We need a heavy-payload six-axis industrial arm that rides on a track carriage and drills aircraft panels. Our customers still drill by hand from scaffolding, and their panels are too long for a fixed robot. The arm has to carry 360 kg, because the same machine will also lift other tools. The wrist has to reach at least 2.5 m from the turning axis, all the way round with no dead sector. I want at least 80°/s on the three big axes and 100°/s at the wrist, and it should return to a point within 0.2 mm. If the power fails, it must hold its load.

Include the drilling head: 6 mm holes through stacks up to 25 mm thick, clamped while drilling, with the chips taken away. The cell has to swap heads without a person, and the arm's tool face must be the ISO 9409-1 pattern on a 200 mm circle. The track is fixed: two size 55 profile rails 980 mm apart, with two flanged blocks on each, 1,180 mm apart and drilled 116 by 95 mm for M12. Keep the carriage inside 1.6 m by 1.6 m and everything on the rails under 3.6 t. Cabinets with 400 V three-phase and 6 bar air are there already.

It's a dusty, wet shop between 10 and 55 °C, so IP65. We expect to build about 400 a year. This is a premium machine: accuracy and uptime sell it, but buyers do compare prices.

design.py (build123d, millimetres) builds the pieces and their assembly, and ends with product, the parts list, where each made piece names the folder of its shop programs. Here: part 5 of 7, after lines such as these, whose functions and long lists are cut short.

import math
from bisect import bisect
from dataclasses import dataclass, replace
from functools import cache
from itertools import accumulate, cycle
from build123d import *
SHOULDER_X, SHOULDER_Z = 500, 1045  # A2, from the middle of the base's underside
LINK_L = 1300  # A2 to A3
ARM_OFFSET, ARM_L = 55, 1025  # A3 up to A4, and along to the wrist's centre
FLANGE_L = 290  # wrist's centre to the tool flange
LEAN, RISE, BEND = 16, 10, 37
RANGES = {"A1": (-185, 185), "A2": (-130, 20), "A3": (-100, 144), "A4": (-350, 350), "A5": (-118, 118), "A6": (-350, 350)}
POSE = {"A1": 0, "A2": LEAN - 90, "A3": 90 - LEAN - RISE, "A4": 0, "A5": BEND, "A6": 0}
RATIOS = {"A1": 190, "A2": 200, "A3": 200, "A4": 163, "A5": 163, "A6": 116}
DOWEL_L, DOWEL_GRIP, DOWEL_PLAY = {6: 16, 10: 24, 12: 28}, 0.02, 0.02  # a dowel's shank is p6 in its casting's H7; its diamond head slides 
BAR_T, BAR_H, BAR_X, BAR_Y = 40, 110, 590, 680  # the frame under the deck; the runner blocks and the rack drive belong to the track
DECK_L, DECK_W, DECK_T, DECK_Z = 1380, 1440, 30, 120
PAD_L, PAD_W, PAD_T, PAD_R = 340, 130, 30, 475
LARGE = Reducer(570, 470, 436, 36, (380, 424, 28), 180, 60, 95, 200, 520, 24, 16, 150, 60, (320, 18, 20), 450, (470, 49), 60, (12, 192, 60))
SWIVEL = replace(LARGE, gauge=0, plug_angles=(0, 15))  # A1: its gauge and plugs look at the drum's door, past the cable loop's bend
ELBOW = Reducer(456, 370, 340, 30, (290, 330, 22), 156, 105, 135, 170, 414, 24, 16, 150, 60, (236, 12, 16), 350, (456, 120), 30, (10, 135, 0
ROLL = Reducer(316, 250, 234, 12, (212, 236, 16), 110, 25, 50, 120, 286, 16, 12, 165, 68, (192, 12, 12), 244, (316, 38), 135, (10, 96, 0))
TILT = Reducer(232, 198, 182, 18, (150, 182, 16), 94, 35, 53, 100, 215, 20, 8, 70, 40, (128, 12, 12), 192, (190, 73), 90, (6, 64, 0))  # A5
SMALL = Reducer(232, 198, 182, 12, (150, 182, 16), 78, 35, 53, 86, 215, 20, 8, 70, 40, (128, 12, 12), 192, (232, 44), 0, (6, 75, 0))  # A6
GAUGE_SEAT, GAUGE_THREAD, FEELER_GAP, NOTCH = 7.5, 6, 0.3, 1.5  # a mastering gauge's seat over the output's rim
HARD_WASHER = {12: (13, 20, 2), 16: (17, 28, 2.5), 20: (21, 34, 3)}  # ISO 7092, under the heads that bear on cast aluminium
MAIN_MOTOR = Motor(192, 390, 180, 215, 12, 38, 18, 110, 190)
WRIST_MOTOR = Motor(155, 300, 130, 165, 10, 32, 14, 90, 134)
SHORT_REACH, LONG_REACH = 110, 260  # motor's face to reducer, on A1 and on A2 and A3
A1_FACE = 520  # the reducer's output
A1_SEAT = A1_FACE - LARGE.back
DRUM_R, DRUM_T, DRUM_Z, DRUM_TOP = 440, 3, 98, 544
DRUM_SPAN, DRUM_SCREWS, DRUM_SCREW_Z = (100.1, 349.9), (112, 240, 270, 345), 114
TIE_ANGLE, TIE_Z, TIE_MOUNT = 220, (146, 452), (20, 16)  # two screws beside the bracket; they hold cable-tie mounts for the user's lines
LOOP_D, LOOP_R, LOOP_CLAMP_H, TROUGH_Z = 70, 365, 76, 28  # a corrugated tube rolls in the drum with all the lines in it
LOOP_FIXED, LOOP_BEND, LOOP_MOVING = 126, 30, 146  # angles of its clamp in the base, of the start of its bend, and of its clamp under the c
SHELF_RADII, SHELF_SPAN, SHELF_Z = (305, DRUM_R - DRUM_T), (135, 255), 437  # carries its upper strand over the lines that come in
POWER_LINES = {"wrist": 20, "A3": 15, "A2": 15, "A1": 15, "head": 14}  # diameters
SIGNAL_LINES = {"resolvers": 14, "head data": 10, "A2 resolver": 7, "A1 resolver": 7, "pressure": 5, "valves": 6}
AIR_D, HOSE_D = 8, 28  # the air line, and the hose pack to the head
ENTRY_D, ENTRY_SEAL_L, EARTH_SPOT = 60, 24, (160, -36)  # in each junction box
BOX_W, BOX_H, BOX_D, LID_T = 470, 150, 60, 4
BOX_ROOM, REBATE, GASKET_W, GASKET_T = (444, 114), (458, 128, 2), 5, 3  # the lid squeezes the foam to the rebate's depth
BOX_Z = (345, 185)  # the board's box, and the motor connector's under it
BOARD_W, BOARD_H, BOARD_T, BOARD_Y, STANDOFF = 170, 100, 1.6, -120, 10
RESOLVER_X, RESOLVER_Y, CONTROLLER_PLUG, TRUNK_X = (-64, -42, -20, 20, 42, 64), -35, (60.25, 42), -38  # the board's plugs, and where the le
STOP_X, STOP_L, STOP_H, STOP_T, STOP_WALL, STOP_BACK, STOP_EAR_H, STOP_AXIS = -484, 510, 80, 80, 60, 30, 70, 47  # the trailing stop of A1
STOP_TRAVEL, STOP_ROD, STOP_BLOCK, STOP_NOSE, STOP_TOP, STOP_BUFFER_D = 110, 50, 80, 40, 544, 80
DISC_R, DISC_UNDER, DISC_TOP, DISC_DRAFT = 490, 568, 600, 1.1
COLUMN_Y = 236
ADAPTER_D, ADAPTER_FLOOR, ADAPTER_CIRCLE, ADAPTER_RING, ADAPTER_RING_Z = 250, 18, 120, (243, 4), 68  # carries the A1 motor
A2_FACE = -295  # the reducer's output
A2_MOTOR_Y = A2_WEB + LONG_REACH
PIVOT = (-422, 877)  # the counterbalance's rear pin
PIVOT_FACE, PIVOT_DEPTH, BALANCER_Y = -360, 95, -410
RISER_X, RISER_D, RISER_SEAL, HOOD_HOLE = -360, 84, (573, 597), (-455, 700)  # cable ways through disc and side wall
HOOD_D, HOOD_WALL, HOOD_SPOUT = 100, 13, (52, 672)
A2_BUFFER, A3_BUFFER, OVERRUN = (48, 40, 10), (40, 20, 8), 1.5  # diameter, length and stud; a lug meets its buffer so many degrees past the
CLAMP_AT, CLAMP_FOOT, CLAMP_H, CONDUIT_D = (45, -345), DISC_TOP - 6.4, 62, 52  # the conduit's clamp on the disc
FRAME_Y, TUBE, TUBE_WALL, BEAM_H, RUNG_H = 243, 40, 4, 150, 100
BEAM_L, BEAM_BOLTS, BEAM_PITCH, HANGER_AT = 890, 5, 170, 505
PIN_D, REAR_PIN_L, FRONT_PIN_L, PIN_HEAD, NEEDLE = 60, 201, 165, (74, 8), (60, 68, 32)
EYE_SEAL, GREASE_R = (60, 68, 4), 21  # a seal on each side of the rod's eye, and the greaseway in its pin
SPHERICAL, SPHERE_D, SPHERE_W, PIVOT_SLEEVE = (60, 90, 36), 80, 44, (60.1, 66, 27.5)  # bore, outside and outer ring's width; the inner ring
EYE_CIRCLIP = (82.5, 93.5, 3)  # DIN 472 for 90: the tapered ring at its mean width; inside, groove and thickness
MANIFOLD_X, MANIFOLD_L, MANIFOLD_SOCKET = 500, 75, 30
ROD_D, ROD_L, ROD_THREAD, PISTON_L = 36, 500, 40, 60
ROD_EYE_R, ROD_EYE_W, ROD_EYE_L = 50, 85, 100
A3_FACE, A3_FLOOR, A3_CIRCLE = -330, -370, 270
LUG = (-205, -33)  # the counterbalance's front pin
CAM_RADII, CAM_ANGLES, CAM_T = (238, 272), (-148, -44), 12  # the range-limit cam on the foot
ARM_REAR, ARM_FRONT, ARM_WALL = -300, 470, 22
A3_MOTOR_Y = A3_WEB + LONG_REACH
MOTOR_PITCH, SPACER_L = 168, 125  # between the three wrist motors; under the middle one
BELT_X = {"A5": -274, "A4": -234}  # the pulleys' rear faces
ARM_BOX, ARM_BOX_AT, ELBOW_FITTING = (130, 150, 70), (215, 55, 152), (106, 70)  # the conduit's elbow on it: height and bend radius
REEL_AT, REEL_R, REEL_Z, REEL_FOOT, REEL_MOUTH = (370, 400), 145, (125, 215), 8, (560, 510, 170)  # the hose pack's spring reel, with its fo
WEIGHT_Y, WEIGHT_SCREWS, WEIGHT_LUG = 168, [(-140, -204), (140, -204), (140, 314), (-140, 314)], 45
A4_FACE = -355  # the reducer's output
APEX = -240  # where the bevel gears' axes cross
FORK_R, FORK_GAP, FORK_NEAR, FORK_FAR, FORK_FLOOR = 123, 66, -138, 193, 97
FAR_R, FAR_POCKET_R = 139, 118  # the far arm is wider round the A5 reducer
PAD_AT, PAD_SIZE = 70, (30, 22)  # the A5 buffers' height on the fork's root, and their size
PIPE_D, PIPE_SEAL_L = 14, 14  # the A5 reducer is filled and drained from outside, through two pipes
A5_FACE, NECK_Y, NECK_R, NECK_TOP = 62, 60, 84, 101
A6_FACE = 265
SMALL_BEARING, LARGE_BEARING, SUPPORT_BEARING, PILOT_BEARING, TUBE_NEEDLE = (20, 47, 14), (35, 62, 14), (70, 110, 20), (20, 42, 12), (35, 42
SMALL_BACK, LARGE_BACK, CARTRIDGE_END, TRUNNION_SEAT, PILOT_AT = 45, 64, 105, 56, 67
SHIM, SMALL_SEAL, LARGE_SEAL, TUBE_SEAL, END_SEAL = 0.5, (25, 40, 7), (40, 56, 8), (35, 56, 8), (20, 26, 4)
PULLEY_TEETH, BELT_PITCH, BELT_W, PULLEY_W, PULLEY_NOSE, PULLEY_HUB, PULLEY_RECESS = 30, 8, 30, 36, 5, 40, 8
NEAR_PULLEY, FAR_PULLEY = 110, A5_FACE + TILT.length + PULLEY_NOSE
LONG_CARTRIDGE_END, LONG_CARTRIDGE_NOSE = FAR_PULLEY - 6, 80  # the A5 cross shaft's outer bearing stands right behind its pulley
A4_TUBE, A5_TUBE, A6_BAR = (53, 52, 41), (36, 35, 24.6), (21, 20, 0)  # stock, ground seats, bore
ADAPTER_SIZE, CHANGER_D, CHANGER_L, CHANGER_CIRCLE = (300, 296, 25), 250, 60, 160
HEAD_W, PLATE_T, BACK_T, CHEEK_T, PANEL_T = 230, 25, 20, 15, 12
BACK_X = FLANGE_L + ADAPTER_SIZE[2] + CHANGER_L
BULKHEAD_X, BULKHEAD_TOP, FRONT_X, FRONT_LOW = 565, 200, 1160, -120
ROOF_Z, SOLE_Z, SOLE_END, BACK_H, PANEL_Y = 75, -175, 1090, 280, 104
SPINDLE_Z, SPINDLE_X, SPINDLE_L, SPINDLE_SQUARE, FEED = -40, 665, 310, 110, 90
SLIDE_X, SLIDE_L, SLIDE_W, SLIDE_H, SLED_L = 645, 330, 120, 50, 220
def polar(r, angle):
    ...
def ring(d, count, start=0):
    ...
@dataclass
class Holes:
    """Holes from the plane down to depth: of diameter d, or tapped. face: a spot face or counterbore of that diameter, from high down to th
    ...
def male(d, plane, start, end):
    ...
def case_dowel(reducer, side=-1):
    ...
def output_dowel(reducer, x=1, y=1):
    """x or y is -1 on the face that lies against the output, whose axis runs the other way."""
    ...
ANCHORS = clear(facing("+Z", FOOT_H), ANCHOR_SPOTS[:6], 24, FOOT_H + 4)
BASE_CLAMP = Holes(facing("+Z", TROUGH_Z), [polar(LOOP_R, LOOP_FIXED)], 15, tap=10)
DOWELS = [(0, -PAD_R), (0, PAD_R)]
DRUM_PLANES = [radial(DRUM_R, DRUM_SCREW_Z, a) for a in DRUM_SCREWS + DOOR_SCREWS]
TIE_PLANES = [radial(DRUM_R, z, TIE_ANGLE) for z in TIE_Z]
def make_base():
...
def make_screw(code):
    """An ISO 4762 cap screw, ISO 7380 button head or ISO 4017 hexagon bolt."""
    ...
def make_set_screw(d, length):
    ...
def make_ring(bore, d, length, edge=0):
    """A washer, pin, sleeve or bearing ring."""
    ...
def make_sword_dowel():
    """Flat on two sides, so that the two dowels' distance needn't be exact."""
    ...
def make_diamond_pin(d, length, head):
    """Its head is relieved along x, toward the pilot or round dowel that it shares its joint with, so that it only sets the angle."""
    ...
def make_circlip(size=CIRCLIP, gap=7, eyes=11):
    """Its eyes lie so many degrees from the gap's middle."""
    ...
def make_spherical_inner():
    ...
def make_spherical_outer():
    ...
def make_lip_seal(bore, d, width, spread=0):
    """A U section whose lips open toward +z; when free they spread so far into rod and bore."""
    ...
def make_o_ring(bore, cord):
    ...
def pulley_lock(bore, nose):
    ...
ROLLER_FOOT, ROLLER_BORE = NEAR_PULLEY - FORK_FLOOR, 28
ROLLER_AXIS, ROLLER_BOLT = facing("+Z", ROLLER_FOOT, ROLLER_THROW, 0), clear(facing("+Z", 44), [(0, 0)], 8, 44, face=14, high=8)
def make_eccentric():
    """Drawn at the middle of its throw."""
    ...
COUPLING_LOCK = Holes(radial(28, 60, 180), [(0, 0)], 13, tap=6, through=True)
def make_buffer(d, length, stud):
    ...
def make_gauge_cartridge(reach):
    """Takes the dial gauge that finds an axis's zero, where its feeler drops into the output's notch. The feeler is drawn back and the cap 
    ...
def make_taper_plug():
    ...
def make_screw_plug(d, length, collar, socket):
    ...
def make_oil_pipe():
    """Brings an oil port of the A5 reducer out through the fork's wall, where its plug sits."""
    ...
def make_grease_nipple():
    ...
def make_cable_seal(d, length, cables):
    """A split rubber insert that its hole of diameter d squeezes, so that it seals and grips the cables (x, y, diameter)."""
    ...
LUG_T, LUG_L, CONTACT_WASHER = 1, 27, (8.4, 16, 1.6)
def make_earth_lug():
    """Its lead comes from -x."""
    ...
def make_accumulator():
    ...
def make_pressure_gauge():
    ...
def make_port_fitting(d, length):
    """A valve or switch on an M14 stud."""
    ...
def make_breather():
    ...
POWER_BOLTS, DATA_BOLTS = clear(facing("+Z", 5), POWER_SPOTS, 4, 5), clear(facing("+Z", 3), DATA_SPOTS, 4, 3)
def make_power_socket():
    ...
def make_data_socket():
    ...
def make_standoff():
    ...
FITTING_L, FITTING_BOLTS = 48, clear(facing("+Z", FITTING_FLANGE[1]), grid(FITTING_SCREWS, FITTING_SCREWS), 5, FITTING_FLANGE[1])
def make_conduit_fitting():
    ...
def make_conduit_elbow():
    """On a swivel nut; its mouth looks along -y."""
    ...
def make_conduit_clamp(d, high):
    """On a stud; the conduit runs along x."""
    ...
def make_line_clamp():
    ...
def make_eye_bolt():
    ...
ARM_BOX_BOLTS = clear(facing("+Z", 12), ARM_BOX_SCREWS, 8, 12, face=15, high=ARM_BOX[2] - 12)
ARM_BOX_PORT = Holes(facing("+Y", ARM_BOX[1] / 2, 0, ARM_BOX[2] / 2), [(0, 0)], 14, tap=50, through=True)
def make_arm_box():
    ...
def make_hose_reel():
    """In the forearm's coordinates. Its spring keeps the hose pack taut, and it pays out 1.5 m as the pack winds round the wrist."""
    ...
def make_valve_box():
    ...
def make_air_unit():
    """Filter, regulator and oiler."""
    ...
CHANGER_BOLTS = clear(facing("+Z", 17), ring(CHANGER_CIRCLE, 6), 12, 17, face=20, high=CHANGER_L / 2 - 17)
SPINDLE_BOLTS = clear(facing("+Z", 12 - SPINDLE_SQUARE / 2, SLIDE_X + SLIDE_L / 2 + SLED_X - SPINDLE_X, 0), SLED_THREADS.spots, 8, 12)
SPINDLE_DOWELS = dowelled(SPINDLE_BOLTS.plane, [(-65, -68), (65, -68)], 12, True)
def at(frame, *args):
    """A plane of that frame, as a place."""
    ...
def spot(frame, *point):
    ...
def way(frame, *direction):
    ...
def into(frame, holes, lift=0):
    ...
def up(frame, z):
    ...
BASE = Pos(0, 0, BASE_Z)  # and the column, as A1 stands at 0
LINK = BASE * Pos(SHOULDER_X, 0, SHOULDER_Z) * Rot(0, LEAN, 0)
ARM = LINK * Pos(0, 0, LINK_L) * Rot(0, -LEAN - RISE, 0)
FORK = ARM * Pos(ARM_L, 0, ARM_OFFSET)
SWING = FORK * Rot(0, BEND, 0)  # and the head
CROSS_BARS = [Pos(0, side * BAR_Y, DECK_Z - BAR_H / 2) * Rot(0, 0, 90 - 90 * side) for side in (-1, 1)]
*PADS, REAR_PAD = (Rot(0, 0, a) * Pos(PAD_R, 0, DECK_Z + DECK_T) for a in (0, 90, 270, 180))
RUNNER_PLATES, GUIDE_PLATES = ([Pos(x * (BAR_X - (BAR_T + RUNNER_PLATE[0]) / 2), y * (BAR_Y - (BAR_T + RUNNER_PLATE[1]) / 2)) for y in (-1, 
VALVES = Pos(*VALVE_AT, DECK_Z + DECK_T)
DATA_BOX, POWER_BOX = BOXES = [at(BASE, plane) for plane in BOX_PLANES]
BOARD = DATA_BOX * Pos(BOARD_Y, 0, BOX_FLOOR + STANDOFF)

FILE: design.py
POWER_SOCKETS, DATA_SOCKETS = ([box * Pos(x, 0, BOX_D + LID_T) for x in row] for box, row in ((POWER_BOX, POWER_X), (DATA_BOX, DATA_X)))
LOOP_CLAMPS = [into(BASE, BASE_CLAMP)[0] * Rot(0, 0, 90 + LOOP_FIXED), into(BASE, LOOP_CLAMP)[0] * Rot(0, 0, 90 - LOOP_MOVING)]
# Each line's place in its junction box's seal, in the column's seal, and in the conduit.
LINES = {**POWER_LINES, **SIGNAL_LINES, "air": AIR_D}
ENTRY_LANES = {**dict(zip(POWER_LINES, ring(36, 5))), **dict(zip(SIGNAL_LINES, ring(34, 6)))}
RISER_LANES = dict(zip(("A1", "A2", "resolvers", "head data", "head", "A3", "wrist", "A1 resolver", "A2 resolver", "pressure", "air"), ring(54, 7) + ring(16, 4)))
CONDUIT_LANES = {"wrist": (0, -11), "A3": (13, 4), "head": (-12, 7), "resolvers": (1, 14), "head data": (-15, -6), "air": (15, -9)}
STOP = up(BASE, A1_SEAT)
STOP_LINE = at(STOP, "+Y", 0, STOP_X, STOP_AXIS)
STOP_BUFFER_L = STOP_L / 2 - STOP_WALL - STOP_TRAVEL - STOP_BLOCK / 2
HOOD = at(BASE, "-Y", -COLUMN_Y)
CAM = at(LINK, CAM_PLANE)
DOG = CAM * Pos(*DOG_SPOT, CAM_T) * Rot(0, 0, math.degrees(math.atan2(DOG_SPOT[1], DOG_SPOT[0])))
HANGER = at(BASE, BEAM.plane) * Pos(HANGER_AT, -(BEAM_H + HANGER_SIZE[1]) / 2)
HOUSING = at(ARM, "+X", ARM_FRONT, 0, ARM_OFFSET)
DISTRIBUTOR = at(ARM, "+Y", ARM_BOX_AT[2] + REEL_FOOT, *ARM_BOX_AT[:2])
ARM_BOX_Y = ARM_BOX_AT[2] + REEL_FOOT + ARM_BOX[2] / 2
CONDUIT_ELBOW = at(DISTRIBUTOR, ARM_BOX_PORT.plane)
TRIMS = [at(ARM, "-Y", -WEIGHT_Y, x, z) for x, z in TRIM_SPOTS]
COVERS = [at(FORK, "-Y", FORK_NEAR), at(FORK, Plane((0, FORK_FAR, 0), (1, 0, 0), (0, 1, 0)))]

# Each reducer: its size, where its case stands, and where its output does.
REDUCERS = {"A1": (SWIVEL, up(BASE, A1_FACE), up(BASE, A1_FACE)), "A2": (LARGE, at(BASE, "-Y", A2_FACE, SHOULDER_X, SHOULDER_Z), at(LINK, "-Y", A2_FACE)), "A3": (ELBOW, at(ARM, "-Y", A3_FACE), at(LINK, "-Y", A3_FACE, 0, LINK_L)),
            "A4": (ROLL, at(FORK, "+X", A4_FACE), at(FORK, "+X", A4_FACE)), "A5": (TILT, at(FORK, "-Y", A5_FACE), at(SWING, "-Y", A5_FACE)), "A6": (SMALL, at(SWING, "+X", A6_FACE), at(SWING, "+X", A6_FACE))}
SIZE, CASE, OUTPUT = ({axis: row[k] for axis, row in REDUCERS.items()} for k in range(3))


def clocking(frame, spot, d, head_down):
    """Where a diamond dowel stands, half on each side of the frame's plane."""
    return frame * Pos(*spot) * Rot(0, 0, math.degrees(math.atan2(spot[1], spot[0]))) * Rot(180 * head_down, 0, 0) * Pos(0, 0, -DOWEL_L[d] / 2)


# The dowels, by their diameter: each reducer's case and output, then the wrist on the forearm. So a gauge's zero is its link's, whichever reducer is fitted.
CLOCKS = {d: [place for axis, r in SIZE.items() if r.dowel[0] == d
              for place in (clocking(up(CASE[axis], -r.front if r == TILT else -r.back), case_dowel(r), d, r == TILT), clocking(OUTPUT[axis], output_dowel(r), d, True))] for d in DOWEL_L}
CLOCKS[ROLL.dowel[0]].append(clocking(HOUSING, case_dowel(ROLL), ROLL.dowel[0], True))
MAIN = [at(BASE, "-Z", A1_FACE + SHORT_REACH) * Rot(0, 0, 180), at(BASE, "-Y", A2_MOTOR_Y, SHOULDER_X, SHOULDER_Z) * Rot(0, 0, 180), at(ARM, "-Y", A3_MOTOR_Y) * Rot(0, 0, -90)]  # the motors of A1 to A3
WRIST = [at(ARM, "+X", ARM_REAR - SPACER_L * (axis == "A6"), 0, MOTOR_Z[axis]) for axis in ("A4", "A5", "A6")]
WRIST_ROTORS = [motor * Rot(0, 0, 90) for motor in WRIST]
SPACER = up(WRIST[2], SPACER_L) * Rot(0, 0, 90)
PLUGS = [(at(place, plane), plug) for motor, places in ((MAIN_MOTOR, MAIN), (WRIST_MOTOR, WRIST)) for place in places for plane, plug in sockets(motor)]
ELBOW_STOP = up(CASE["A3"], -ELBOW.front)
HOLE_PLUGS = [at(ARM, way, int(way[0] + "1") * (143 if x < 0 else 109), x, z) for way in ("-Y", "+Y") for x, z in ARM_FIXTURE_SPOTS]
LINK_PLUGS = [at(LINK, "+Y", (A3_FACE if z else A2_FACE) - 28, x, z) for x, z in LINK_FIXTURE[0].spots]
FORK_PLUGS = [at(FORK, way, int(way[0] + "1") * (FORK_FLOOR - 10), x, z) for way in ("-Y", "+Y") for x, z in FORK_FIXTURE_SPOTS]
GAUGES = {axis: at(CASE[axis], gauge_port(SIZE[axis]).plane) for axis in ("A1", "A2", "A3", "A4", "A6")}
OIL_PLUGS = [at(frame, port.plane) for frame, ports in ((FORK, FORK_OIL), (SWING, SWING_OIL)) for port in ports]
WRIST_SCREWS = [up(p, -ARM_FLANGE_T) * Rot(180, 0, 0) for p in into(ARM, WRIST_BOLTS)]

# The wrist's shafts, each from its gear's apex outward, turned so that the teeth mesh.
TRAIN = at(FORK, Plane((APEX, 0, 0), (0, 0, 1), (-1, 0, 0)))
NEAR, FAR = (at(FORK, Plane((APEX, 0, 0), (-1, 0, 0), (0, side, 0))) for side in (-1, 1))
CENTRE = at(FORK, "-Y", 0)
LAST = at(SWING, Plane((0, 0, 0), (0, 0, 1), (1, 0, 0))) * Rot(0, 0, -BEND)
A4_INPUT = at(FORK, Plane((A4_FACE, 0, 0), (0, 0, 1), (1, 0, 0)))
A5_STUB = at(FORK, Plane((0, 0, 0), (1, 0, 0), (0, 1, 0)))
A4_PULLEY, A5_PULLEY = (at(ARM, Plane((BELT_X[axis], 0, ARM_OFFSET), (0, 0, 1), (1, 0, 0))) for axis in ("A4", "A5"))
MOTOR_PULLEYS = [A4_PULLEY * Pos(MOTOR_PITCH, 0, 0), A5_PULLEY * Pos(-MOTOR_PITCH, 0, PULLEY_W) * Rot(180, 0, 0)]
END_PULLEYS = [up(NEAR, NEAR_PULLEY), up(CENTRE, NEAR_PULLEY), up(A5_STUB, FAR_PULLEY), up(FAR, FAR_PULLEY)]
END_WASHERS = [*(up(place, PULLEY_W - PULLEY_RECESS) for place in END_PULLEYS), at(TRAIN, "-Z", PILOT_END - 0.5)]
SMALL_SHIMS = [*(up(shaft, SMALL_HEEL) for shaft in (NEAR, CENTRE, LAST, TRAIN)), up(TRAIN, -PILOT_AT)]
SMALL_RINGS = [up(shaft, z) for shaft in (NEAR, CENTRE, LAST) for z in (SMALL_BACK, CARTRIDGE_END - SMALL_BEARING[2])]
LARGE_RINGS = [*(up(shaft, z) for shaft, end in ((FAR, LONG_CARTRIDGE_END), (TRAIN, CARTRIDGE_END)) for z in (LARGE_BACK, end - LARGE_BEARING[2])), SPACER]
SMALL_SEALS, LARGE_SEALS = ([at(shaft, "-Z", back + bearing[2] + seal[2] + 2) for shaft in shafts] for shafts, back, bearing, seal in (((NEAR, CENTRE, LAST), SMALL_BACK, SMALL_BEARING, SMALL_SEAL), ((FAR, TRAIN), LARGE_BACK, LARGE_BEARING, LARGE_SEAL)))
ROLLERS = [at(FORK, Plane((ROLLER_AT[0], y, ROLLER_AT[1]), (1, 0, 0), (0, y, 0))) for y in (-FORK_FLOOR, FAR_PULLEY - ROLLER_FOOT)]
LONG_KEYS = [*(at(shaft, stub_cuts(end)[0].plane) for shaft, end in ((NEAR, NEAR_END), (CENTRE, NEAR_END), (LAST, NEAR_END), (FAR, FAR_END))), *(at(TRAIN, cut.plane) for cut in (*A4_SHAFT.cuts, A5_SHAFT.cuts[1], A6_SHAFT.cuts[1]))]
GEAR_KEYS = [at(shaft, cuts[0].plane) for shaft, cuts in ((TRAIN, A5_SHAFT.cuts), (TRAIN, A6_SHAFT.cuts), *((place, SMALL_SHAFT_CUTS) for place in (NEAR, CENTRE, LAST)), (FAR, LARGE_SHAFT_CUTS))]

REACH = (LINK * Pos(LUG[0], BALANCER_Y, LUG[1])).position - (BASE * Pos(PIVOT[0], BALANCER_Y, PIVOT[1])).position  # from pin to pin of the counterbalance
BALANCER = BASE * Pos(PIVOT[0], BALANCER_Y, PIVOT[1]) * Rot(0, -math.degrees(math.atan2(REACH.Z, REACH.X)), 0)
BARREL = at(BALANCER, "+X", 0)
MANIFOLD, GLAND, ROD = up(BARREL, MANIFOLD_X), up(BARREL, MANIFOLD_X + MANIFOLD_L), up(BARREL, REACH.length - ROD_EYE_L + ROD_THREAD - ROD_L)
PISTON = up(ROD, ROD_THREAD - PISTON_L)
EYES = [at(BALANCER, "-Y", 0, x, 0) for x in (0, REACH.length)]
PINS = [at(BASE, "-Y", PIVOT_FACE + PIVOT_DEPTH, *PIVOT), at(LINK, "-Y", LUG_BORE, *LUG)]
PORT_FITTINGS = [into(MANIFOLD, port, PORT_SEAL[2])[0] for port in PORTS_M14]

HEAD_ADAPTER, CHANGER, BACK, BULKHEAD, FRONT = (at(SWING, "+X", x) for x in (FLANGE_L, FLANGE_L + ADAPTER_SIZE[2], BACK_X, BULKHEAD_X, FRONT_X))
ROOF, SOLE, NOSE = up(SWING, ROOF_Z), up(SWING, SOLE_Z), FRONT * Pos(0, SPINDLE_Z, FRONT_T)
SLIDE, SPINDLE = SOLE * Pos(SLIDE_X + SLIDE_L / 2, 0, PLATE_T), SWING * Pos(SPINDLE_X, 0, SPINDLE_Z)
CHIP_COVER = at(FRONT, "-Z", 0, 0, SPINDLE_Z)
*PLATE_DOWELS, BED_PIN = [place for frame, holes in ((BULKHEAD, BULKHEAD_DOWELS), (FRONT, FRONT_DOWELS), (SOLE, SLIDE_DOWELS)) for place in into(frame, holes, -PLATE_DOWEL_L)]
SPINDLE_DOWEL, SPINDLE_PIN = into(SPINDLE, SPINDLE_DOWELS, -SPINDLE_DOWEL_L)

# Every screw: its standard and size, the body that it sits in, and its places. All are tightened to torque.
# Those up to M8 (but not the earth screws), those whose threads reach oil, the set screws and the piston rod's ends go in with thread lock, which also seals them.
SCREWS = {
    "Carriage bolt": ("ISO4017 M16x70", "base", [p for bar in CROSS_BARS for p in into(bar, BAR_BOLTS)]),
    "Anchor bolt": ("ISO4017 M24x100", "base", into(BASE, ANCHORS, 4)),
    "Rear anchor bolt": ("ISO4017 M24x110", "base", into(Pos(0, 0, DECK_Z), DECK_BOLTS, 4)),
    "Bracket screw": ("ISO4762 M10x20", "base", into(VALVES, VALVE_FOOT_BOLTS)),
    "Valve screw": ("ISO4762 M8x20", "base", into(VALVES, VALVE_BOLTS)),
    "A1 case screw": ("ISO4762 M16x60", "base", into(CASE["A1"], case_bolts(LARGE))),
    "Drum screw": ("ISO7380 M8x16", "base", [at(BASE, plane) for plane in DRUM_PLANES[:len(DRUM_SCREWS)]]),
    "Door screw": ("ISO7380 M8x16", "base", [at(BASE, plane) for plane in DRUM_PLANES[len(DRUM_SCREWS):]]),
    "Tie mount screw": ("ISO7380 M8x16", "base", [at(BASE, plane) for plane in TIE_PLANES]),
    "Box screw": ("ISO4762 M8x20", "base", [p for box in BOXES for p in into(box, BOX_BOLTS)]),
    "Board screw": ("ISO4762 M3x6", "base", into(BOARD, BOARD_BOLTS)),
    "Earth screw": ("ISO4762 M8x25", "base", [p for box in BOXES for p in into(box, EARTH_BOLT, LUG_T + CONTACT_WASHER[2])]),
    "Lid screw": ("ISO4762 M5x12", "base", [p for box in BOXES for p in into(up(box, BOX_D), LID_BOLTS)]),
    "Power socket screw": ("ISO4762 M4x10", "base", [p for socket in POWER_SOCKETS for p in into(socket, POWER_BOLTS)]),
    "Data socket screw": ("ISO4762 M4x8", "base", [p for socket in DATA_SOCKETS for p in into(socket, DATA_BOLTS)]),
    "Stop screw": ("ISO4762 M16x100", "base", into(STOP, STOP_BOLTS)),
    "Adapter screw": ("ISO4762 M10x40", "column", into(OUTPUT["A1"], ADAPTER_BOLTS)),
    "A1 output screw": ("ISO4762 M20x220", "column", into(OUTPUT["A1"], post_bolts(LARGE))),
    "A1 motor screw": ("ISO4762 M12x40", "column", into(MAIN[0], motor_bolts(MAIN_MOTOR))),
    "A2 case screw": ("ISO4762 M16x65", "column", into(CASE["A2"], case_bolts(LARGE))),
    "A2 motor screw": ("ISO4762 M12x40", "column", into(MAIN[1], motor_bolts(MAIN_MOTOR))),
    "Hood screw": ("ISO4762 M8x25", "column", into(HOOD, HOOD_BOLTS)),
    "Hood lid screw": ("ISO7380 M6x12", "column", into(up(HOOD, HOOD_D), HOOD_LID_BOLTS)),
    "Fitting screw": ("ISO4762 M5x16", "column", into(at(HOOD, SPOUT_PLANE), FITTING_BOLTS)),
    "Frame screw with thread lock": ("ISO4762 M12x25", "column", into(BASE, FRAME_BOLTS, TUBE_WALL)),
    "Beam bolt": ("ISO4017 M16x30", "column", into(at(BASE, BEAM.plane), BEAM_HOLES)),
    "Rear pin screw": ("ISO4762 M16x220", "column", [up(PINS[0], REAR_PIN_L - PIN_RECESS[1])]),
    "Gland screw": ("ISO4762 M8x30", "cylinder", into(GLAND, GLAND_BOLTS)),
    "A2 output screw": ("ISO4762 M20x65", "link arm", into(LINK, A2_BOLTS, HARD_WASHER[20][2])),
    "A3 output screw": ("ISO4762 M16x65", "link arm", into(LINK, A3_BOLTS, HARD_WASHER[16][2])),

    "Cam screw": ("ISO4762 M10x25", "link arm", into(CAM, CAM_BOLTS)[:2]),
    "Dog screw": ("ISO4762 M10x35", "link arm", into(DOG, DOG_BOLT)),
    "Front pin screw": ("ISO4762 M16x200", "link arm", [up(PINS[1], FRONT_PIN_L - PIN_RECESS[1])]),
    "A3 case screw": ("ISO4762 M16x80", "forearm", into(ELBOW_STOP, ELBOW_RING_BOLTS)),
    "Elbow stop screw": ("ISO4762 M16x140", "forearm", into(ELBOW_STOP, ELBOW_STOP_BOLTS)),
    "A3 motor screw": ("ISO4762 M12x40", "forearm", into(MAIN[2], motor_bolts(MAIN_MOTOR))),
    "Wrist motor screw": ("ISO4762 M10x35", "forearm", [p for motor in WRIST[:2] for p in into(motor, motor_bolts(WRIST_MOTOR))]),
    "A6 motor screw": ("ISO4762 M10x160", "forearm", into(WRIST[2], motor_bolts(WRIST_MOTOR))),
    "Weight screw": ("ISO4762 M20x80", "forearm", into(ARM, WEIGHT_BOLTS)),
    "Trim bolt": ("ISO4017 M16x35", "forearm", [into(trim, TRIM_BOLT)[0] for trim in TRIMS]),
    "Trim screw": ("ISO4017 M8x25", "forearm", [into(trim, TRIM_SCREW)[0] for trim in TRIMS]),
    "Arm box screw": ("ISO4762 M8x35", "forearm", into(DISTRIBUTOR, ARM_BOX_BOLTS)),
    "Wrist screw": ("ISO4762 M12x55", "forearm", [up(p, HARD_WASHER[12][2]) for p in WRIST_SCREWS]),
    "A4 case screw": ("ISO4762 M12x50", "forearm", into(CASE["A4"], case_bolts(ROLL))),
    "A4 output screw": ("ISO4762 M12x130", "fork", into(OUTPUT["A4"], post_bolts(ROLL))),
    "Near cartridge screw": ("ISO4762 M6x16", "fork", into(NEAR, SMALL_BOLTS)),
    "Far cartridge screw": ("ISO4762 M6x16", "fork", into(FAR, LARGE_BOLTS)),
    "Tube cartridge screw": ("ISO4762 M6x16", "fork", into(TRAIN, LARGE_BOLTS)),
    "Pilot cap screw": ("ISO4762 M5x20", "fork", into(at(FORK, PILOT_FACE), PILOT_CAP_BOLTS)),
    "A5 case screw": ("ISO4762 M8x35", "fork", into(CASE["A5"], case_bolts(TILT, rear=True))),
    "Near roller screw": ("ISO4762 M8x60", "fork", into(ROLLERS[0], ROLLER_BOLT)),
    "Far roller screw": ("ISO4762 M8x120", "fork", into(ROLLERS[1], ROLLER_BOLT)),
    "Cover screw": ("ISO4762 M6x20", "fork", into(COVERS[0], COVER_BOLTS) + into(COVERS[1], FAR_COVER_BOLTS)),
    "A5 output screw": ("ISO4762 M12x110", "swing", into(OUTPUT["A5"], post_bolts(TILT))),
    "Trunnion screw": ("ISO4762 M6x20", "swing", into(at(SWING, "-Y", 0), TRUNNION_BOLTS)),
    "Last cartridge screw": ("ISO4762 M6x16", "swing", into(at(SWING, "+X", 0), SMALL_BOLTS)),
    "A6 case screw": ("ISO4762 M8x35", "swing", into(CASE["A6"], case_bolts(SMALL))),
    "Flange screw with thread lock": ("ISO4762 M12x30", "flange", into(OUTPUT["A6"], FLANGE_BOLTS)),
    "Head screw": ("ISO4762 M12x35", "flange", into(HEAD_ADAPTER, HEAD_BOLTS)),
    "Changer screw": ("ISO4762 M12x40", "flange", into(CHANGER, CHANGER_BOLTS)),
    "Back plate screw": ("ISO4762 M12x40", "flange", into(BACK, BACK_BOLTS)),
    "Cheek screw": ("ISO4762 M8x40", "flange", into(BACK, CHEEK_REAR_BOLTS)),
    "Bulkhead screw": ("ISO4762 M8x45", "flange", into(BULKHEAD, CHEEK_FRONT_BOLTS)),
    "Plate screw": ("ISO4762 M8x45", "flange", into(BULKHEAD, BULKHEAD_BOLTS)),
    "Blower screw": ("ISO4762 M8x45", "flange", into(BULKHEAD, BLOWER_BOLTS)),
    "Sensor screw": ("ISO4762 M8x45", "flange", into(ROOF, SENSOR_BOLTS)),
    "Slide screw": ("ISO4762 M8x40", "flange", into(SOLE, SLIDE_BOLTS)),
    "Block screw": ("ISO4762 M8x35", "flange", into(HEAD_ADAPTER, COUPLING_THREADS, 20) + into(SOLE, VALVES_THREADS, 20) + into(BACK, TOOL_COUPLING_THREADS, 20)),
    "Panel screw": ("ISO4762 M6x40", "flange", into(ROOF, ROOF_BOLTS) + into(SOLE, SOLE_BOLTS)),
    "Front screw": ("ISO4762 M8x40", "flange", into(FRONT, FRONT_BOLTS)),
    "Front panel screw": ("ISO4762 M6x35", "flange", into(FRONT, FRONT_PANEL_BOLTS)),
    "Foot screw": ("ISO4762 M6x20", "flange", into(NOSE, NOSE_BOLTS)),
    "Chip cover screw": ("ISO7380 M6x10", "flange", into(CHIP_COVER, CHIP_COVER_BOLTS)),
    "Spindle screw": ("ISO4762 M8x25", "sled", into(SPINDLE, SPINDLE_BOLTS)),
}


def screws(name):
    code, _, places = SCREWS[name]
    return [place * make_screw(code) for place in places]


def set_screw(frame, hole, shaft, length):
    """Where a set screw in a radial hole stands when its tip is on the shaft."""
    return into(frame, hole, shaft / 2 + length - math.hypot(*tuple(hole.plane.origin)[:2]))[0]


PINION_LOCKS = [set_screw(motor, PINION_LOCK, MAIN_MOTOR.shaft, 8) for motor in MAIN]
PULLEY_LOCKS = [*(set_screw(pulley, pulley_lock(WRIST_MOTOR.shaft, PULLEY_HUB), WRIST_MOTOR.shaft, 6) for pulley in MOTOR_PULLEYS), set_screw(A4_PULLEY, pulley_lock(A4_TUBE[1], 0), A4_TUBE[1], 6),
                set_screw(A5_PULLEY, pulley_lock(A5_TUBE[1], 0), A5_TUBE[1], 6), set_screw(A4_INPUT, HUB_LOCK, A4_TUBE[1], 6), set_screw(WRIST_ROTORS[2], COUPLING_LOCK, WRIST_MOTOR.shaft, 6), set_screw(LAST, SLEEVE_LOCK, STUB_D, 6)]


# ---------------------------------------------------------------- the product's lists
ORANGE, BLACK, DARK, BRIGHT, STEEL, ALUMINIUM = "#f07f22 paint", "#202026 paint", "#34343f paint", "bright steel", "steel", "aluminium"
POWER, SIGNAL, AIR = "#d9691a rubber", "#2f7d46 rubber", "#3a62b0 plastic"
X, Y, Z = (1, 0, 0), (0, 1, 0), (0, 0, 1)
REAR, SIDE, DOWN = (-1, 0, 0), (0, -1, 0), (0, 0, -1)


def copies(text):
    """"Drum, Pad*4, Key-2,3, Drum screw" as a list of copies."""
    names = []
    for item in text.split(", "):
        name, _, count = item.partition("*")
        stem, _, numbers = name.rpartition("-")
        if numbers.replace(",", "").isdigit():
            names += [f"{stem}-{k}" for k in numbers.split(",")]
        else:
            names += [f"{name}-{k + 1}" for k in range(len(SCREWS[name][2]) if name in SCREWS else int(count or 1))]
    return names


def made(material, finish, names, **more):
    return {name: {"folder": name.lower().replace(" ", "_"), "material": material, "finish": finish, **more} for name in names.split(", ")}


def bought(code, material, finish, grams, *threads):
    threads = [t for item in threads for t in (item.threads() if isinstance(item, Holes) else [item])]
    return {"bought": code, "material": material, "finish": finish, "grams": grams, **({"threads": threads} if threads else {})}


def weight(shape, density=7.85):
    return round(shape.volume * density / 1000, -1)


def stud(d, length):
    return male(d, Plane.XY, 0, -length)


def reducer_pieces(axis, torque, tilt, hub, *threads):
    r = SIZE[axis]
    code = f"cycloidal reducer {RATIOS[axis]}:1, {torque} N m rated at 5 rpm, with main bearings for {tilt} N m, sealed and filled with oil, for {axis}"
    return {f"{axis} reducer case": bought(code, "ductile iron", ORANGE, weight(make_reducer_case(r), 7.1), gauge_port(r), *PIPE_PORTS * (r == TILT)), f"{axis} main bearings": bought(code, "bearing steel 100Cr6", BRIGHT, weight(make_reducer_bearings(r), 6)),
            f"{axis} reducer output": bought(code, STEEL, ORANGE, weight(make_reducer_output(r, OUTPUT_HOLES[axis])), *(h for h in OUTPUT_HOLES[axis] if h.tap)),
            f"{axis} cycloid discs": bought(code, STEEL, BRIGHT, weight(make_reducer_discs(r))), f"{axis} crankshafts": bought(code, STEEL, BRIGHT, weight(make_reducer_cranks(r))),
            f"{axis} reducer input": bought(code, STEEL, BRIGHT, weight(hub), *threads)}


def motor_pieces(name, m, code):
    return {f"{name} motor housing": bought(code, ALUMINIUM, BLACK, weight(make_motor_housing(m), 2.7), *(male(thread, plane, 0, 10) for plane, (thread, _) in sockets(m))),
            f"{name} stator": bought(code, "electrical steel and copper", "copper", weight(make_stator(m), 6.5)), f"{name} rotor": bought(code, STEEL, BRIGHT, weight(make_rotor(m))),
            f"{name} brake": bought(code, STEEL, "blackened steel", weight(make_brake(m), 6)), f"{name} resolver": bought(code, STEEL, BRIGHT, weight(make_resolver(m), 4))}


def reducer(axis):
    return ", ".join(f"{axis} {part}" for part in ("reducer case", "main bearings", "reducer output", "cycloid discs", "crankshafts", "reducer input"))


def case(axis):
    return f"{axis} reducer case, {axis} main bearings"


def output(axis):
    return f"{axis} reducer output, {axis} cycloid discs, {axis} crankshafts"


def motor(name, numbers, rotor=True):
    return ", ".join(f"{name} {part}-{numbers}" for part in ("motor housing", "stator", "brake", "resolver", *["rotor"] * rotor))


def rings(name, number=1):
    return f"{name} bearing inner-{number}, {name} bearing outer-{number}"


def join(kind, *pairs):
    """Each pair is two lists of copies; a single copy in the second is joined to all of the first."""
    return [[a, b, kind] for first, second in pairs for a, b in zip(copies(first), cycle(copies(second)))]


def hinge(name, on, moves, frame, axis=Z, **more):
    return {"name": name, "type": "hinge", "on": on, "moves": moves, "at": spot(frame, 0, 0, 0), "axis": way(frame, *axis), **more}


def main_axis(name, on, moves, frame, axis):
    return hinge(name, on, moves, frame, axis, range=[end - POSE[name] for end in RANGES[name]])


def put(names, frame=None, direction=Z, travel=150):
    """Copies, or a group, that come from that direction of the frame; with no frame they are the first."""
    return {"put": [names] if names[0] == "@" else copies(names), **({"from": way(frame, *direction), "travel": travel} if frame else {})}


def group(name, steps, *placing):
    return [{"group": name, "steps": steps}, put("@" + name, *placing)]


def drive_in(*names):
    """Screws, one step for each direction."""
    steps = {}
    for name in names:
        for copy, place in zip(copies(name), SCREWS[name][2]):
            direction = way(place, *Z)
            steps.setdefault((name, *(round(v, 3) + 0 for v in direction)), {"put": [], "from": direction, "travel": int(SCREWS[name][0].split("x")[1]) + 10})["put"].append(copy)
    return list(steps.values())


def main_drive(k, pinion):
    steps = [put(motor(*(("Main", 1), ("Shoulder", 1), ("Main", 2))[k])), put(pinion, MAIN[k]), put(f"Pinion set screw-{k + 1}", PINION_LOCKS[k], Z, 30)]
    return [*group(f"A{k + 1} motor", steps, MAIN[k], DOWN, 600), *drive_in(f"A{k + 1} motor screw")]


def bevel_unit(name, frame, cartridge, size, first, shaft, gear, key, *more):
    """A cartridge with its seal, bearings, shaft and gear."""
    k = (first + 1) // 2
    bearings = [put(f"{size} seal-{k}", frame, Z, 110), put(rings(size, first), frame, DOWN, 40), put(f"{size} sleeve-{k}", frame, Z, 110), put(rings(size, first + 1), frame, Z, 40)]
    shimmed = group(f"shimmed {name}", [put(shaft), put(f"Gear key-{key + 2}", frame, X, 30), put(gear, frame, Z, 170), put(f"{size} shim-{k}", frame, Z, 150)], frame, DOWN, 170)  # the gear goes on warm
    return {"group": name, "steps": [put(cartridge), *bearings, *shimmed, put(f"Key-{key}", frame, X, 60), *more]}


def into_mesh(name, frame, mitre):
    return {**put("@" + name, frame), "lead": mesh_lead(mitre), "at": spot(frame, 0, 0, 0)}


def belt_unit(name, frame, pulleys, belt):
    """Two flanged pulleys go on their shafts together, with the belt round them."""
    return group(name, [put(pulleys), {**put(belt), "in_place": "wound"}], frame)  # the endless belt is laid round the loose pulleys


def cable(d, *legs, finish="black rubber"):
    """Each leg is a body, its frame, and points with their directions."""
    return {"d": d, "finish": finish, "through": [[body, spot(frame, *p), way(frame, *heading)] for body, frame, *points in legs for p, heading in points]}


def on_board(x, y):
    """The top of a plug on the resolver board, in its box."""
    return BOARD_Y + x, y, BOX_FLOOR + STANDOFF + BOARD_T + 7


def on_loop(angle, z, turn, line=None):
    """A point of the tube in the drum, or of a line in it, and its heading: turn is 1 counter-clockwise."""
    out, over = (0.7 * v for v in RISER_LANES.get(line, (0, 0)))
    return (*polar(LOOP_R - out, angle), z + over), (*polar(turn, angle + 90), 0)


def rolling_loop():
    """The tube lies in the base's trough, bends up and comes back under the column. Its bend rolls half as far as A1 turns."""
    low, high = TROUGH_Z + LOOP_D / 2 + 1, DISC_UNDER - LOOP_CLAMP_H
    r = (high - low) / 2

    def on_bend(turned):
        along, over = polar(r, turned - 90)
        angle, (forward, rise) = LOOP_BEND - math.degrees(along / LOOP_R), polar(1, turned)
        return (*polar(LOOP_R, angle), low + r + over), (*polar(-forward, angle + 90), rise)
    lower = [*(on_loop(LOOP_FIXED + a, TROUGH_Z + LOOP_CLAMP_H, -1) for a in (4, -4)), on_loop(85, low, -1), on_loop(57, low, -1), *(on_bend(a) for a in (0, 45, 90))]
    return cable(LOOP_D, ("base", BASE, *lower), ("column", BASE, *(on_loop(a, high, 1) for a in (LOOP_BEND, 70, 110, LOOP_MOVING - 4, LOOP_MOVING + 4))), finish="black plastic")


def colour(line):
    return AIR if line == "air" else POWER if line in POWER_LINES else SIGNAL


def through_seal(line):
    """A line's way out of its junction box, into the drum."""
    return [((*ENTRY_LANES[line], z), DOWN) for z in (-1, -1 - ENTRY_SEAL_L)]


def to_loop(line, *points):
    """From those points in its junction box to the rolling tube's lower mouth."""
    power = line in POWER_LINES
    x, y = ENTRY_LANES[line]
    z = BOX_Z[power] + y
    turn = ((-LOOP_R - 10, 70 - x, z - 10), (0.15, 1, -0.25))
    return cable(LINES[line], ("base", BOXES[power], *points, *through_seal(line)), ("base", BASE, turn, on_loop(LOOP_FIXED + 4, TROUGH_Z + LOOP_CLAMP_H, -1, line)), finish=colour(line))


def from_socket(line, k):
    """A motor line from the k-th power socket."""
    (x, y), z = ENTRY_LANES[line], BOX_D + LID_T - SOCKET_DEPTH
    if not POWER_X[k]:
        return to_loop(line, ((x, 0.4 * y, z), DOWN))
    side, low = math.copysign(1, POWER_X[k]), z - LINES[line] / 2
    return to_loop(line, *(((u, y, low), (-side, 0, 0)) for u in (POWER_X[k] - 30 * side, x + side * (low + 1))))


def from_board(line, k):
    """A signal line from the k-th plug of the resolver board."""
    x, y = ENTRY_LANES[line]
    return to_loop(line, (on_board(RESOLVER_X[k], RESOLVER_Y), Z), ((BOARD_Y + RESOLVER_X[k] + 24, RESOLVER_Y + 10, 52), (1, 0.4, 0)), ((x - 34, y, 44), X))


def from_loop(line, *points):
    """From the rolling tube's upper mouth, up through the column's disc."""
    (x, y), high = RISER_LANES[line], DISC_UNDER - LOOP_CLAMP_H
    rise = [((RISER_X + x, y + RISER_SEAL[0] - high, high), SIDE), *(((RISER_X + x, y, z), Z) for z in RISER_SEAL)]
    return cable(LINES[line], ("column", BASE, on_loop(LOOP_MOVING + 4, high, 1, line), *rise, *points), finish=colour(line))


def to_conduit(line):
    """From the rolling tube through the well and the hood into the conduit."""
    y, z = CONDUIT_LANES[line][0] - COLUMN_Y - HOOD_SPOUT[0], CONDUIT_LANES[line][1] + HOOD_SPOUT[1]
    x = HOOD_HOLE[0] - 8 + CONDUIT_LANES[line][0]
    return from_loop(line, ((-420, -100, z + 22), (-0.55, -0.83, 0)), ((x, -212, z + 12), SIDE), ((-385, y, z), X), ((-356, y, z), X))


def joined(line, *legs):
    """The cable, led on through those legs."""
    return {**line, "through": line["through"] + cable(line["d"], *legs)["through"]}


def plugged(line, k):
    """The cable, led on into a motor's plug."""
    place, (_, length) = PLUGS[k]
    return joined(line, ("column" if k < 4 else "forearm", place, ((0, 0, length), DOWN)))


if __name__ == "__main__":
    assembly = Compound(children=[
        Pos(0, 0, DECK_Z) * make_deck(),  # Deck-1
        *[Pos(side * BAR_X, 0, DECK_Z - BAR_H / 2) * Rot(0, 0, 90) * make_side_bar() for side in (-1, 1)],  # Side bar
        *[place * make_cross_bar() for place in CROSS_BARS],  # Cross bar
        *[place * make_pad() for place in PADS],  # Pad
        REAR_PAD * make_rear_pad(),  # Rear pad-1
        *[place * make_runner_plate() for place in RUNNER_PLATES],  # Runner plate
        *[place * make_guide_plate() for place in GUIDE_PLATES],  # Guide plate
        BASE * Pos(*DOWELS[0], -PAD_T) * make_ring(0, 20, 55, 1),  # Base dowel-1
        BASE * Pos(*DOWELS[1], -PAD_T) * make_sword_dowel(),  # Sword dowel-1
        *[place * make_ring(25, 44, 4) for place in into(BASE, ANCHORS) + into(Pos(0, 0, DECK_Z), DECK_BOLTS)],  # Anchor washer
        VALVES * make_valve_bracket(),  # Valve bracket-1
        at(VALVES, "-Y", 0, 0, VALVE_BOX_Z) * make_valve_box(),  # Valve box-1
        at(VALVES, "-Y", 0, 0, AIR_UNIT_Z) * make_air_unit(),  # Air unit-1
        BASE * make_base(),  # Base-1
        BASE * make_drum(),  # Drum-1
        BASE * make_drum_door(),  # Drum door-1
        up(BASE, SHELF_Z) * make_loop_shelf(),  # Loop shelf-1
        *[up(at(BASE, plane), -DRUM_T - 0.1 - TIE_MOUNT[1]) * make_ring(8, *TIE_MOUNT) for plane in TIE_PLANES],  # Tie mount
        *[place * make_conduit_clamp(LOOP_D, LOOP_CLAMP_H) for place in LOOP_CLAMPS],  # Loop clamp
        *[place * make_junction_box() for place in BOXES],  # Junction box
        *[up(place, BOX_D - REBATE[2]) * make_box_gasket() for place in BOXES],  # Box gasket
        up(DATA_BOX, -1 - ENTRY_SEAL_L) * make_cable_seal(ENTRY_D, ENTRY_SEAL_L, [(*ENTRY_LANES[line], d) for line, d in SIGNAL_LINES.items()]),  # Signal cable seal-1
        up(POWER_BOX, -1 - ENTRY_SEAL_L) * make_cable_seal(ENTRY_D, ENTRY_SEAL_L, [(*ENTRY_LANES[line], d) for line, d in POWER_LINES.items()]),  # Power cable seal-1
        *[into(place, EARTH_BOLT)[0] * make_earth_lug() for place in BOXES],  # Earth lug
        *[into(place, EARTH_BOLT, LUG_T)[0] * make_ring(*CONTACT_WASHER) for place in BOXES],  # Contact washer
        up(DATA_BOX, BOX_D) * make_data_lid(),  # Data lid-1
        up(POWER_BOX, BOX_D) * make_power_lid(),  # Power lid-1
        *[place * make_data_socket() for place in DATA_SOCKETS],  # Data socket
        *[place * make_power_socket() for place in POWER_SOCKETS],  # Power socket
        *[place * make_standoff() for place in into(DATA_BOX, BOARD_POSTS)],  # Standoff
        BOARD * make_resolver_board(),  # Resolver board-1
        STOP * make_stop_frame(),  # Stop frame-1
        STOP_LINE * make_stop_rod(),  # Stop rod-1
        into(STOP, STOP_LOCK, STOP_AXIS + STOP_ROD_D / 2 + 8 - STOP_H)[0] * make_set_screw(8, 8),  # Stop set screw-1
        at(STOP, "+X", STOP_X - STOP_T / 2, 0, STOP_AXIS) * make_stop_block(),  # Stop block-1
        *[STOP_LINE * Rot(turn, 0, 0) * Pos(0, 0, STOP_TRAVEL + STOP_BLOCK / 2) * make_ring(STOP_ROD - 1, STOP_BUFFER_D, STOP_BUFFER_L, 3) for turn in (0, 180)],  # A1 buffer
        BASE * make_column(),  # Column-1
        BASE * Pos(RISER_X, 0, RISER_SEAL[0]) * make_cable_seal(RISER_D, RISER_SEAL[1] - RISER_SEAL[0], [(*lane, LINES[line]) for line, lane in RISER_LANES.items()]),  # Column cable seal-1
        OUTPUT["A1"] * make_motor_adapter(),  # Motor adapter-1
        up(OUTPUT["A1"], ADAPTER_RING_Z) * make_o_ring(*ADAPTER_RING),  # Adapter O-ring-1
        HOOD * make_cable_hood(),  # Cable hood-1
        up(HOOD, HOOD_D) * make_hood_lid(),  # Hood lid-1
        at(HOOD, SPOUT_PLANE) * make_conduit_fitting(),  # Conduit fitting-1
        CONDUIT_ELBOW * make_conduit_elbow(),  # Conduit elbow-1
        into(BASE, COLUMN_CLAMP)[0] * make_conduit_clamp(CONDUIT_D, CLAMP_H),  # Conduit clamp-1
        *[at(BASE, seat.plane) * make_buffer(*A2_BUFFER) for seat in A2_BUFFERS],  # A2 buffer
        *[at(ELBOW_STOP, seat.plane) * make_buffer(*A3_BUFFER) for seat in A3_BUFFERS],  # Buffer
        *[place * make_gauge_cartridge(GAUGE_SEAT - FEELER_GAP) for place in GAUGES.values()],  # Gauge cartridge
        at(FORK, A5_GAUGE.plane) * make_gauge_cartridge(FAR_R - 2 - TILT.output / 2 - FEELER_GAP),  # Long gauge cartridge-1
        at(BASE, LEGS[0].plane) * make_rear_leg(),  # Rear leg-1
        at(BASE, LEGS[1].plane) * make_middle_leg(),  # Middle leg-1
        at(BASE, LEGS[2].plane) * make_front_leg(),  # Front leg-1
        at(BASE, BEAM.plane) * make_frame_beam(),  # Frame beam-1
        at(BASE, SHORT_RUNG.plane) * make_short_rung(),  # Short rung-1
        at(BASE, LONG_RUNG.plane) * make_long_rung(),  # Long rung-1
        HANGER * make_hanger(),  # Hanger-1
        into(HANGER, HANGER_CUTS[0])[0] * make_eye_bolt(),  # Eye bolt-1

        *[place * Rot(180, 0, 0) * make_line_clamp() for place in into(at(BASE, BEAM.plane), BEAM_HOLES, -TUBE)],  # Line clamp
        PINS[0] * make_rear_pin(),  # Rear pin-1
        PINS[1] * make_front_pin(),  # Front pin-1
        at(PINS[1], FRONT_PIN_CUTS[0].plane) * make_grease_nipple(),  # Grease nipple-1
        up(EYES[0], CAP_Z) * make_pivot_cap(),  # Pivot cap-1
        EYES[0] * make_cylinder_eye(),  # Cylinder eye-1
        EYES[0] * make_spherical_inner(),  # Spherical bearing inner-1
        EYES[0] * make_spherical_outer(),  # Spherical bearing outer-1
        up(EYES[0], EYE_GROOVE[0]) * make_circlip(EYE_CIRCLIP, 22, 21),  # Eye circlip-1
        *[up(EYES[0], z) * make_ring(*PIVOT_SLEEVE, 0.5) for z in (-CAP_Z, SPHERE_W / 2)],  # Pivot sleeve
        BARREL * make_barrel(),  # Barrel-1
        at(BARREL, BREATHER_PORT.plane) * make_breather(),  # Breather-1
        MANIFOLD * make_manifold(),  # Manifold-1
        GLAND * make_gland(),  # Gland-1
        up(GLAND, -16) * make_o_ring(*GLAND_RING),  # Gland O-ring-1
        at(GLAND, "-Z", -4) * make_lip_seal(*ROD_SEAL, 0.4),  # Rod seal-1
        up(GLAND, 7) * make_lip_seal(*WIPER, 0.4),  # Rod wiper-1
        *[place * make_accumulator() for place in into(MANIFOLD, BOTTLE_PORTS, BOTTLE_SEAL[2])],  # Accumulator
        *[place * make_ring(*BOTTLE_SEAL) for place in into(MANIFOLD, BOTTLE_PORTS)],  # Accumulator seal
        *[at(MANIFOLD, port.plane) * make_ring(*PORT_SEAL) for port in PORTS_M14],  # Port seal
        PORT_FITTINGS[0] * make_pressure_gauge(),  # Pressure gauge-1
        *[place * make_port_fitting(22, 46) for place in PORT_FITTINGS[1:3]],  # Filling valve
        PORT_FITTINGS[3] * make_port_fitting(28, 52),  # Pressure switch-1
        PORT_FITTINGS[4] * make_port_fitting(20, 36),  # Relief valve-1
        ROD * make_piston_rod(),  # Piston rod-1
        PISTON * make_piston(),  # Piston-1
        up(PISTON, PISTON_GROOVE[0]) * make_lip_seal(*PISTON_SEAL, 0.6),  # Piston seal-1
        up(EYES[1], -ROD_EYE_W / 2) * make_rod_eye(),  # Rod eye-1
        *[up(EYES[1], z) * make_ring(*NEEDLE, 0.5) for z in (6 - ROD_EYE_W / 2, ROD_EYE_W / 2 - 6 - NEEDLE[2])],  # Eye bearing
        *[at(EYES[1], face, side * (ROD_EYE_W / 2 - 1.5 - EYE_SEAL[2])) * make_lip_seal(*EYE_SEAL, 0.2) for face, side in (("-Z", -1), ("+Z", 1))],  # Eye seal
        LINK * make_link_arm(),  # Link arm-1
        *[place * make_ring(*HARD_WASHER[20]) for place in into(LINK, A2_BOLTS)],  # A2 washer
        *[place * make_ring(*HARD_WASHER[16]) for place in into(LINK, A3_BOLTS)],  # A3 washer
        CAM * make_range_cam(),  # Range cam-1
        DOG * make_cam_dog(),  # Cam dog-1
        ARM * make_forearm(),  # Forearm-1
        *[place * make_screw_plug(22, 12, 27, 10) for holes in PORT_HOLES for place in into(ARM, holes)],  # Inspection plug
        *[place * Rot(0, 0, turn) * make_eccentric() for place, turn in zip(into(ARM, JACK_THREADS), cycle((0, 180)))],  # Belt eccentric
        *[place * make_ring(0, 10.7, 12, 1) for place in HOLE_PLUGS + LINK_PLUGS + FORK_PLUGS],  # Hole plug
        ELBOW_STOP * make_elbow_stop(),  # Elbow stop-1
        DISTRIBUTOR * make_arm_box(),  # Arm box-1
        ARM * make_hose_reel(),  # Hose reel-1
        ARM * make_counterweight(),  # Counterweight-1
        *[trim * make_trim_plate() for trim in TRIMS],  # Trim plate
        HOUSING * make_wrist_housing(),  # Wrist housing-1
        *[place * make_ring(*HARD_WASHER[12]) for place in WRIST_SCREWS],  # Wrist washer
        at(HOUSING, HOUSING_PLUG.plane) * make_screw_plug(14, 12, 19, 6),  # Screw plug-1
        FORK * make_fork(),  # Fork-1
        COVERS[0] * make_wrist_cover(),  # Wrist cover-1
        COVERS[1] * make_far_cover(),  # Far cover-1
        *[at(FORK, plane) * make_buffer(*PAD_SIZE, 6) for plane in PAD_PLANES],  # A5 buffer
        SWING * make_swing_housing(),  # Swing housing-1
        *[place * make_taper_plug() for place in OIL_PLUGS],  # Oil plug
        *[at(CASE["A5"], port.plane) * make_oil_pipe() for port in PIPE_PORTS],  # Oil pipe
        *[into(FORK, hole, -hole.depth + 4)[0] * make_ring(PIPE_D - 0.3, hole.d + 0.7, PIPE_SEAL_L, 1) for hole in PIPE_HOLES],  # Pipe grommet
        OUTPUT["A6"] * make_tool_flange(),  # Tool flange-1
        *[place * make_diamond_pin(12, DOWEL_L[12], DOWEL_L[12] / 2) for place in CLOCKS[12]],  # Large dowel
        *[place * make_diamond_pin(10, DOWEL_L[10], DOWEL_L[10] / 2) for place in CLOCKS[10]],  # Middle dowel
        *[place * make_diamond_pin(6, DOWEL_L[6], DOWEL_L[6] / 2) for place in CLOCKS[6]],  # Small dowel
        CASE["A1"] * make_reducer_case(SWIVEL),  # A1 reducer case-1
        CASE["A1"] * make_reducer_bearings(LARGE),  # A1 main bearings-1
        OUTPUT["A1"] * make_reducer_output(SWIVEL, OUTPUT_HOLES["A1"]),  # A1 reducer output-1
        OUTPUT["A1"] * make_reducer_discs(LARGE),  # A1 cycloid discs-1
        OUTPUT["A1"] * make_reducer_cranks(LARGE),  # A1 crankshafts-1
        OUTPUT["A1"] * Rot(0, 0, 180) * make_splined_input(LARGE, True),  # A1 reducer input-1
        CASE["A2"] * make_reducer_case(LARGE),  # A2 reducer case-1
        CASE["A2"] * make_reducer_bearings(LARGE),  # A2 main bearings-1
        OUTPUT["A2"] * make_reducer_output(LARGE, OUTPUT_HOLES["A2"]),  # A2 reducer output-1
        OUTPUT["A2"] * make_reducer_discs(LARGE),  # A2 cycloid discs-1
        OUTPUT["A2"] * make_reducer_cranks(LARGE),  # A2 crankshafts-1
        up(MAIN[1], LONG_REACH + LARGE.length) * make_splined_input(LARGE),  # A2 reducer input-1
        CASE["A3"] * make_reducer_case(ELBOW),  # A3 reducer case-1
        CASE["A3"] * make_reducer_bearings(ELBOW),  # A3 main bearings-1
        OUTPUT["A3"] * make_reducer_output(ELBOW, OUTPUT_HOLES["A3"]),  # A3 reducer output-1
        OUTPUT["A3"] * make_reducer_discs(ELBOW),  # A3 cycloid discs-1
        OUTPUT["A3"] * make_reducer_cranks(ELBOW),  # A3 crankshafts-1
        up(MAIN[2], LONG_REACH + ELBOW.length) * make_splined_input(ELBOW),  # A3 reducer input-1
        CASE["A4"] * make_reducer_case(ROLL),  # A4 reducer case-1
        CASE["A4"] * make_reducer_bearings(ROLL),  # A4 main bearings-1
        OUTPUT["A4"] * make_reducer_output(ROLL, OUTPUT_HOLES["A4"]),  # A4 reducer output-1
        OUTPUT["A4"] * make_reducer_discs(ROLL),  # A4 cycloid discs-1
        OUTPUT["A4"] * make_reducer_cranks(ROLL),  # A4 crankshafts-1
        A4_INPUT * make_hollow_input(),  # A4 reducer input-1
        CASE["A5"] * make_reducer_case(TILT),  # A5 reducer case-1
        CASE["A5"] * make_reducer_bearings(TILT),  # A5 main bearings-1
        OUTPUT["A5"] * make_reducer_output(TILT, OUTPUT_HOLES["A5"]),  # A5 reducer output-1
        OUTPUT["A5"] * make_reducer_discs(TILT),  # A5 cycloid discs-1
        OUTPUT["A5"] * make_reducer_cranks(TILT),  # A5 crankshafts-1
        CASE["A5"] * make_stub_input(TILT),  # A5 reducer input-1
        CASE["A6"] * make_reducer_case(SMALL),  # A6 reducer case-1
        CASE["A6"] * make_reducer_bearings(SMALL),  # A6 main bearings-1
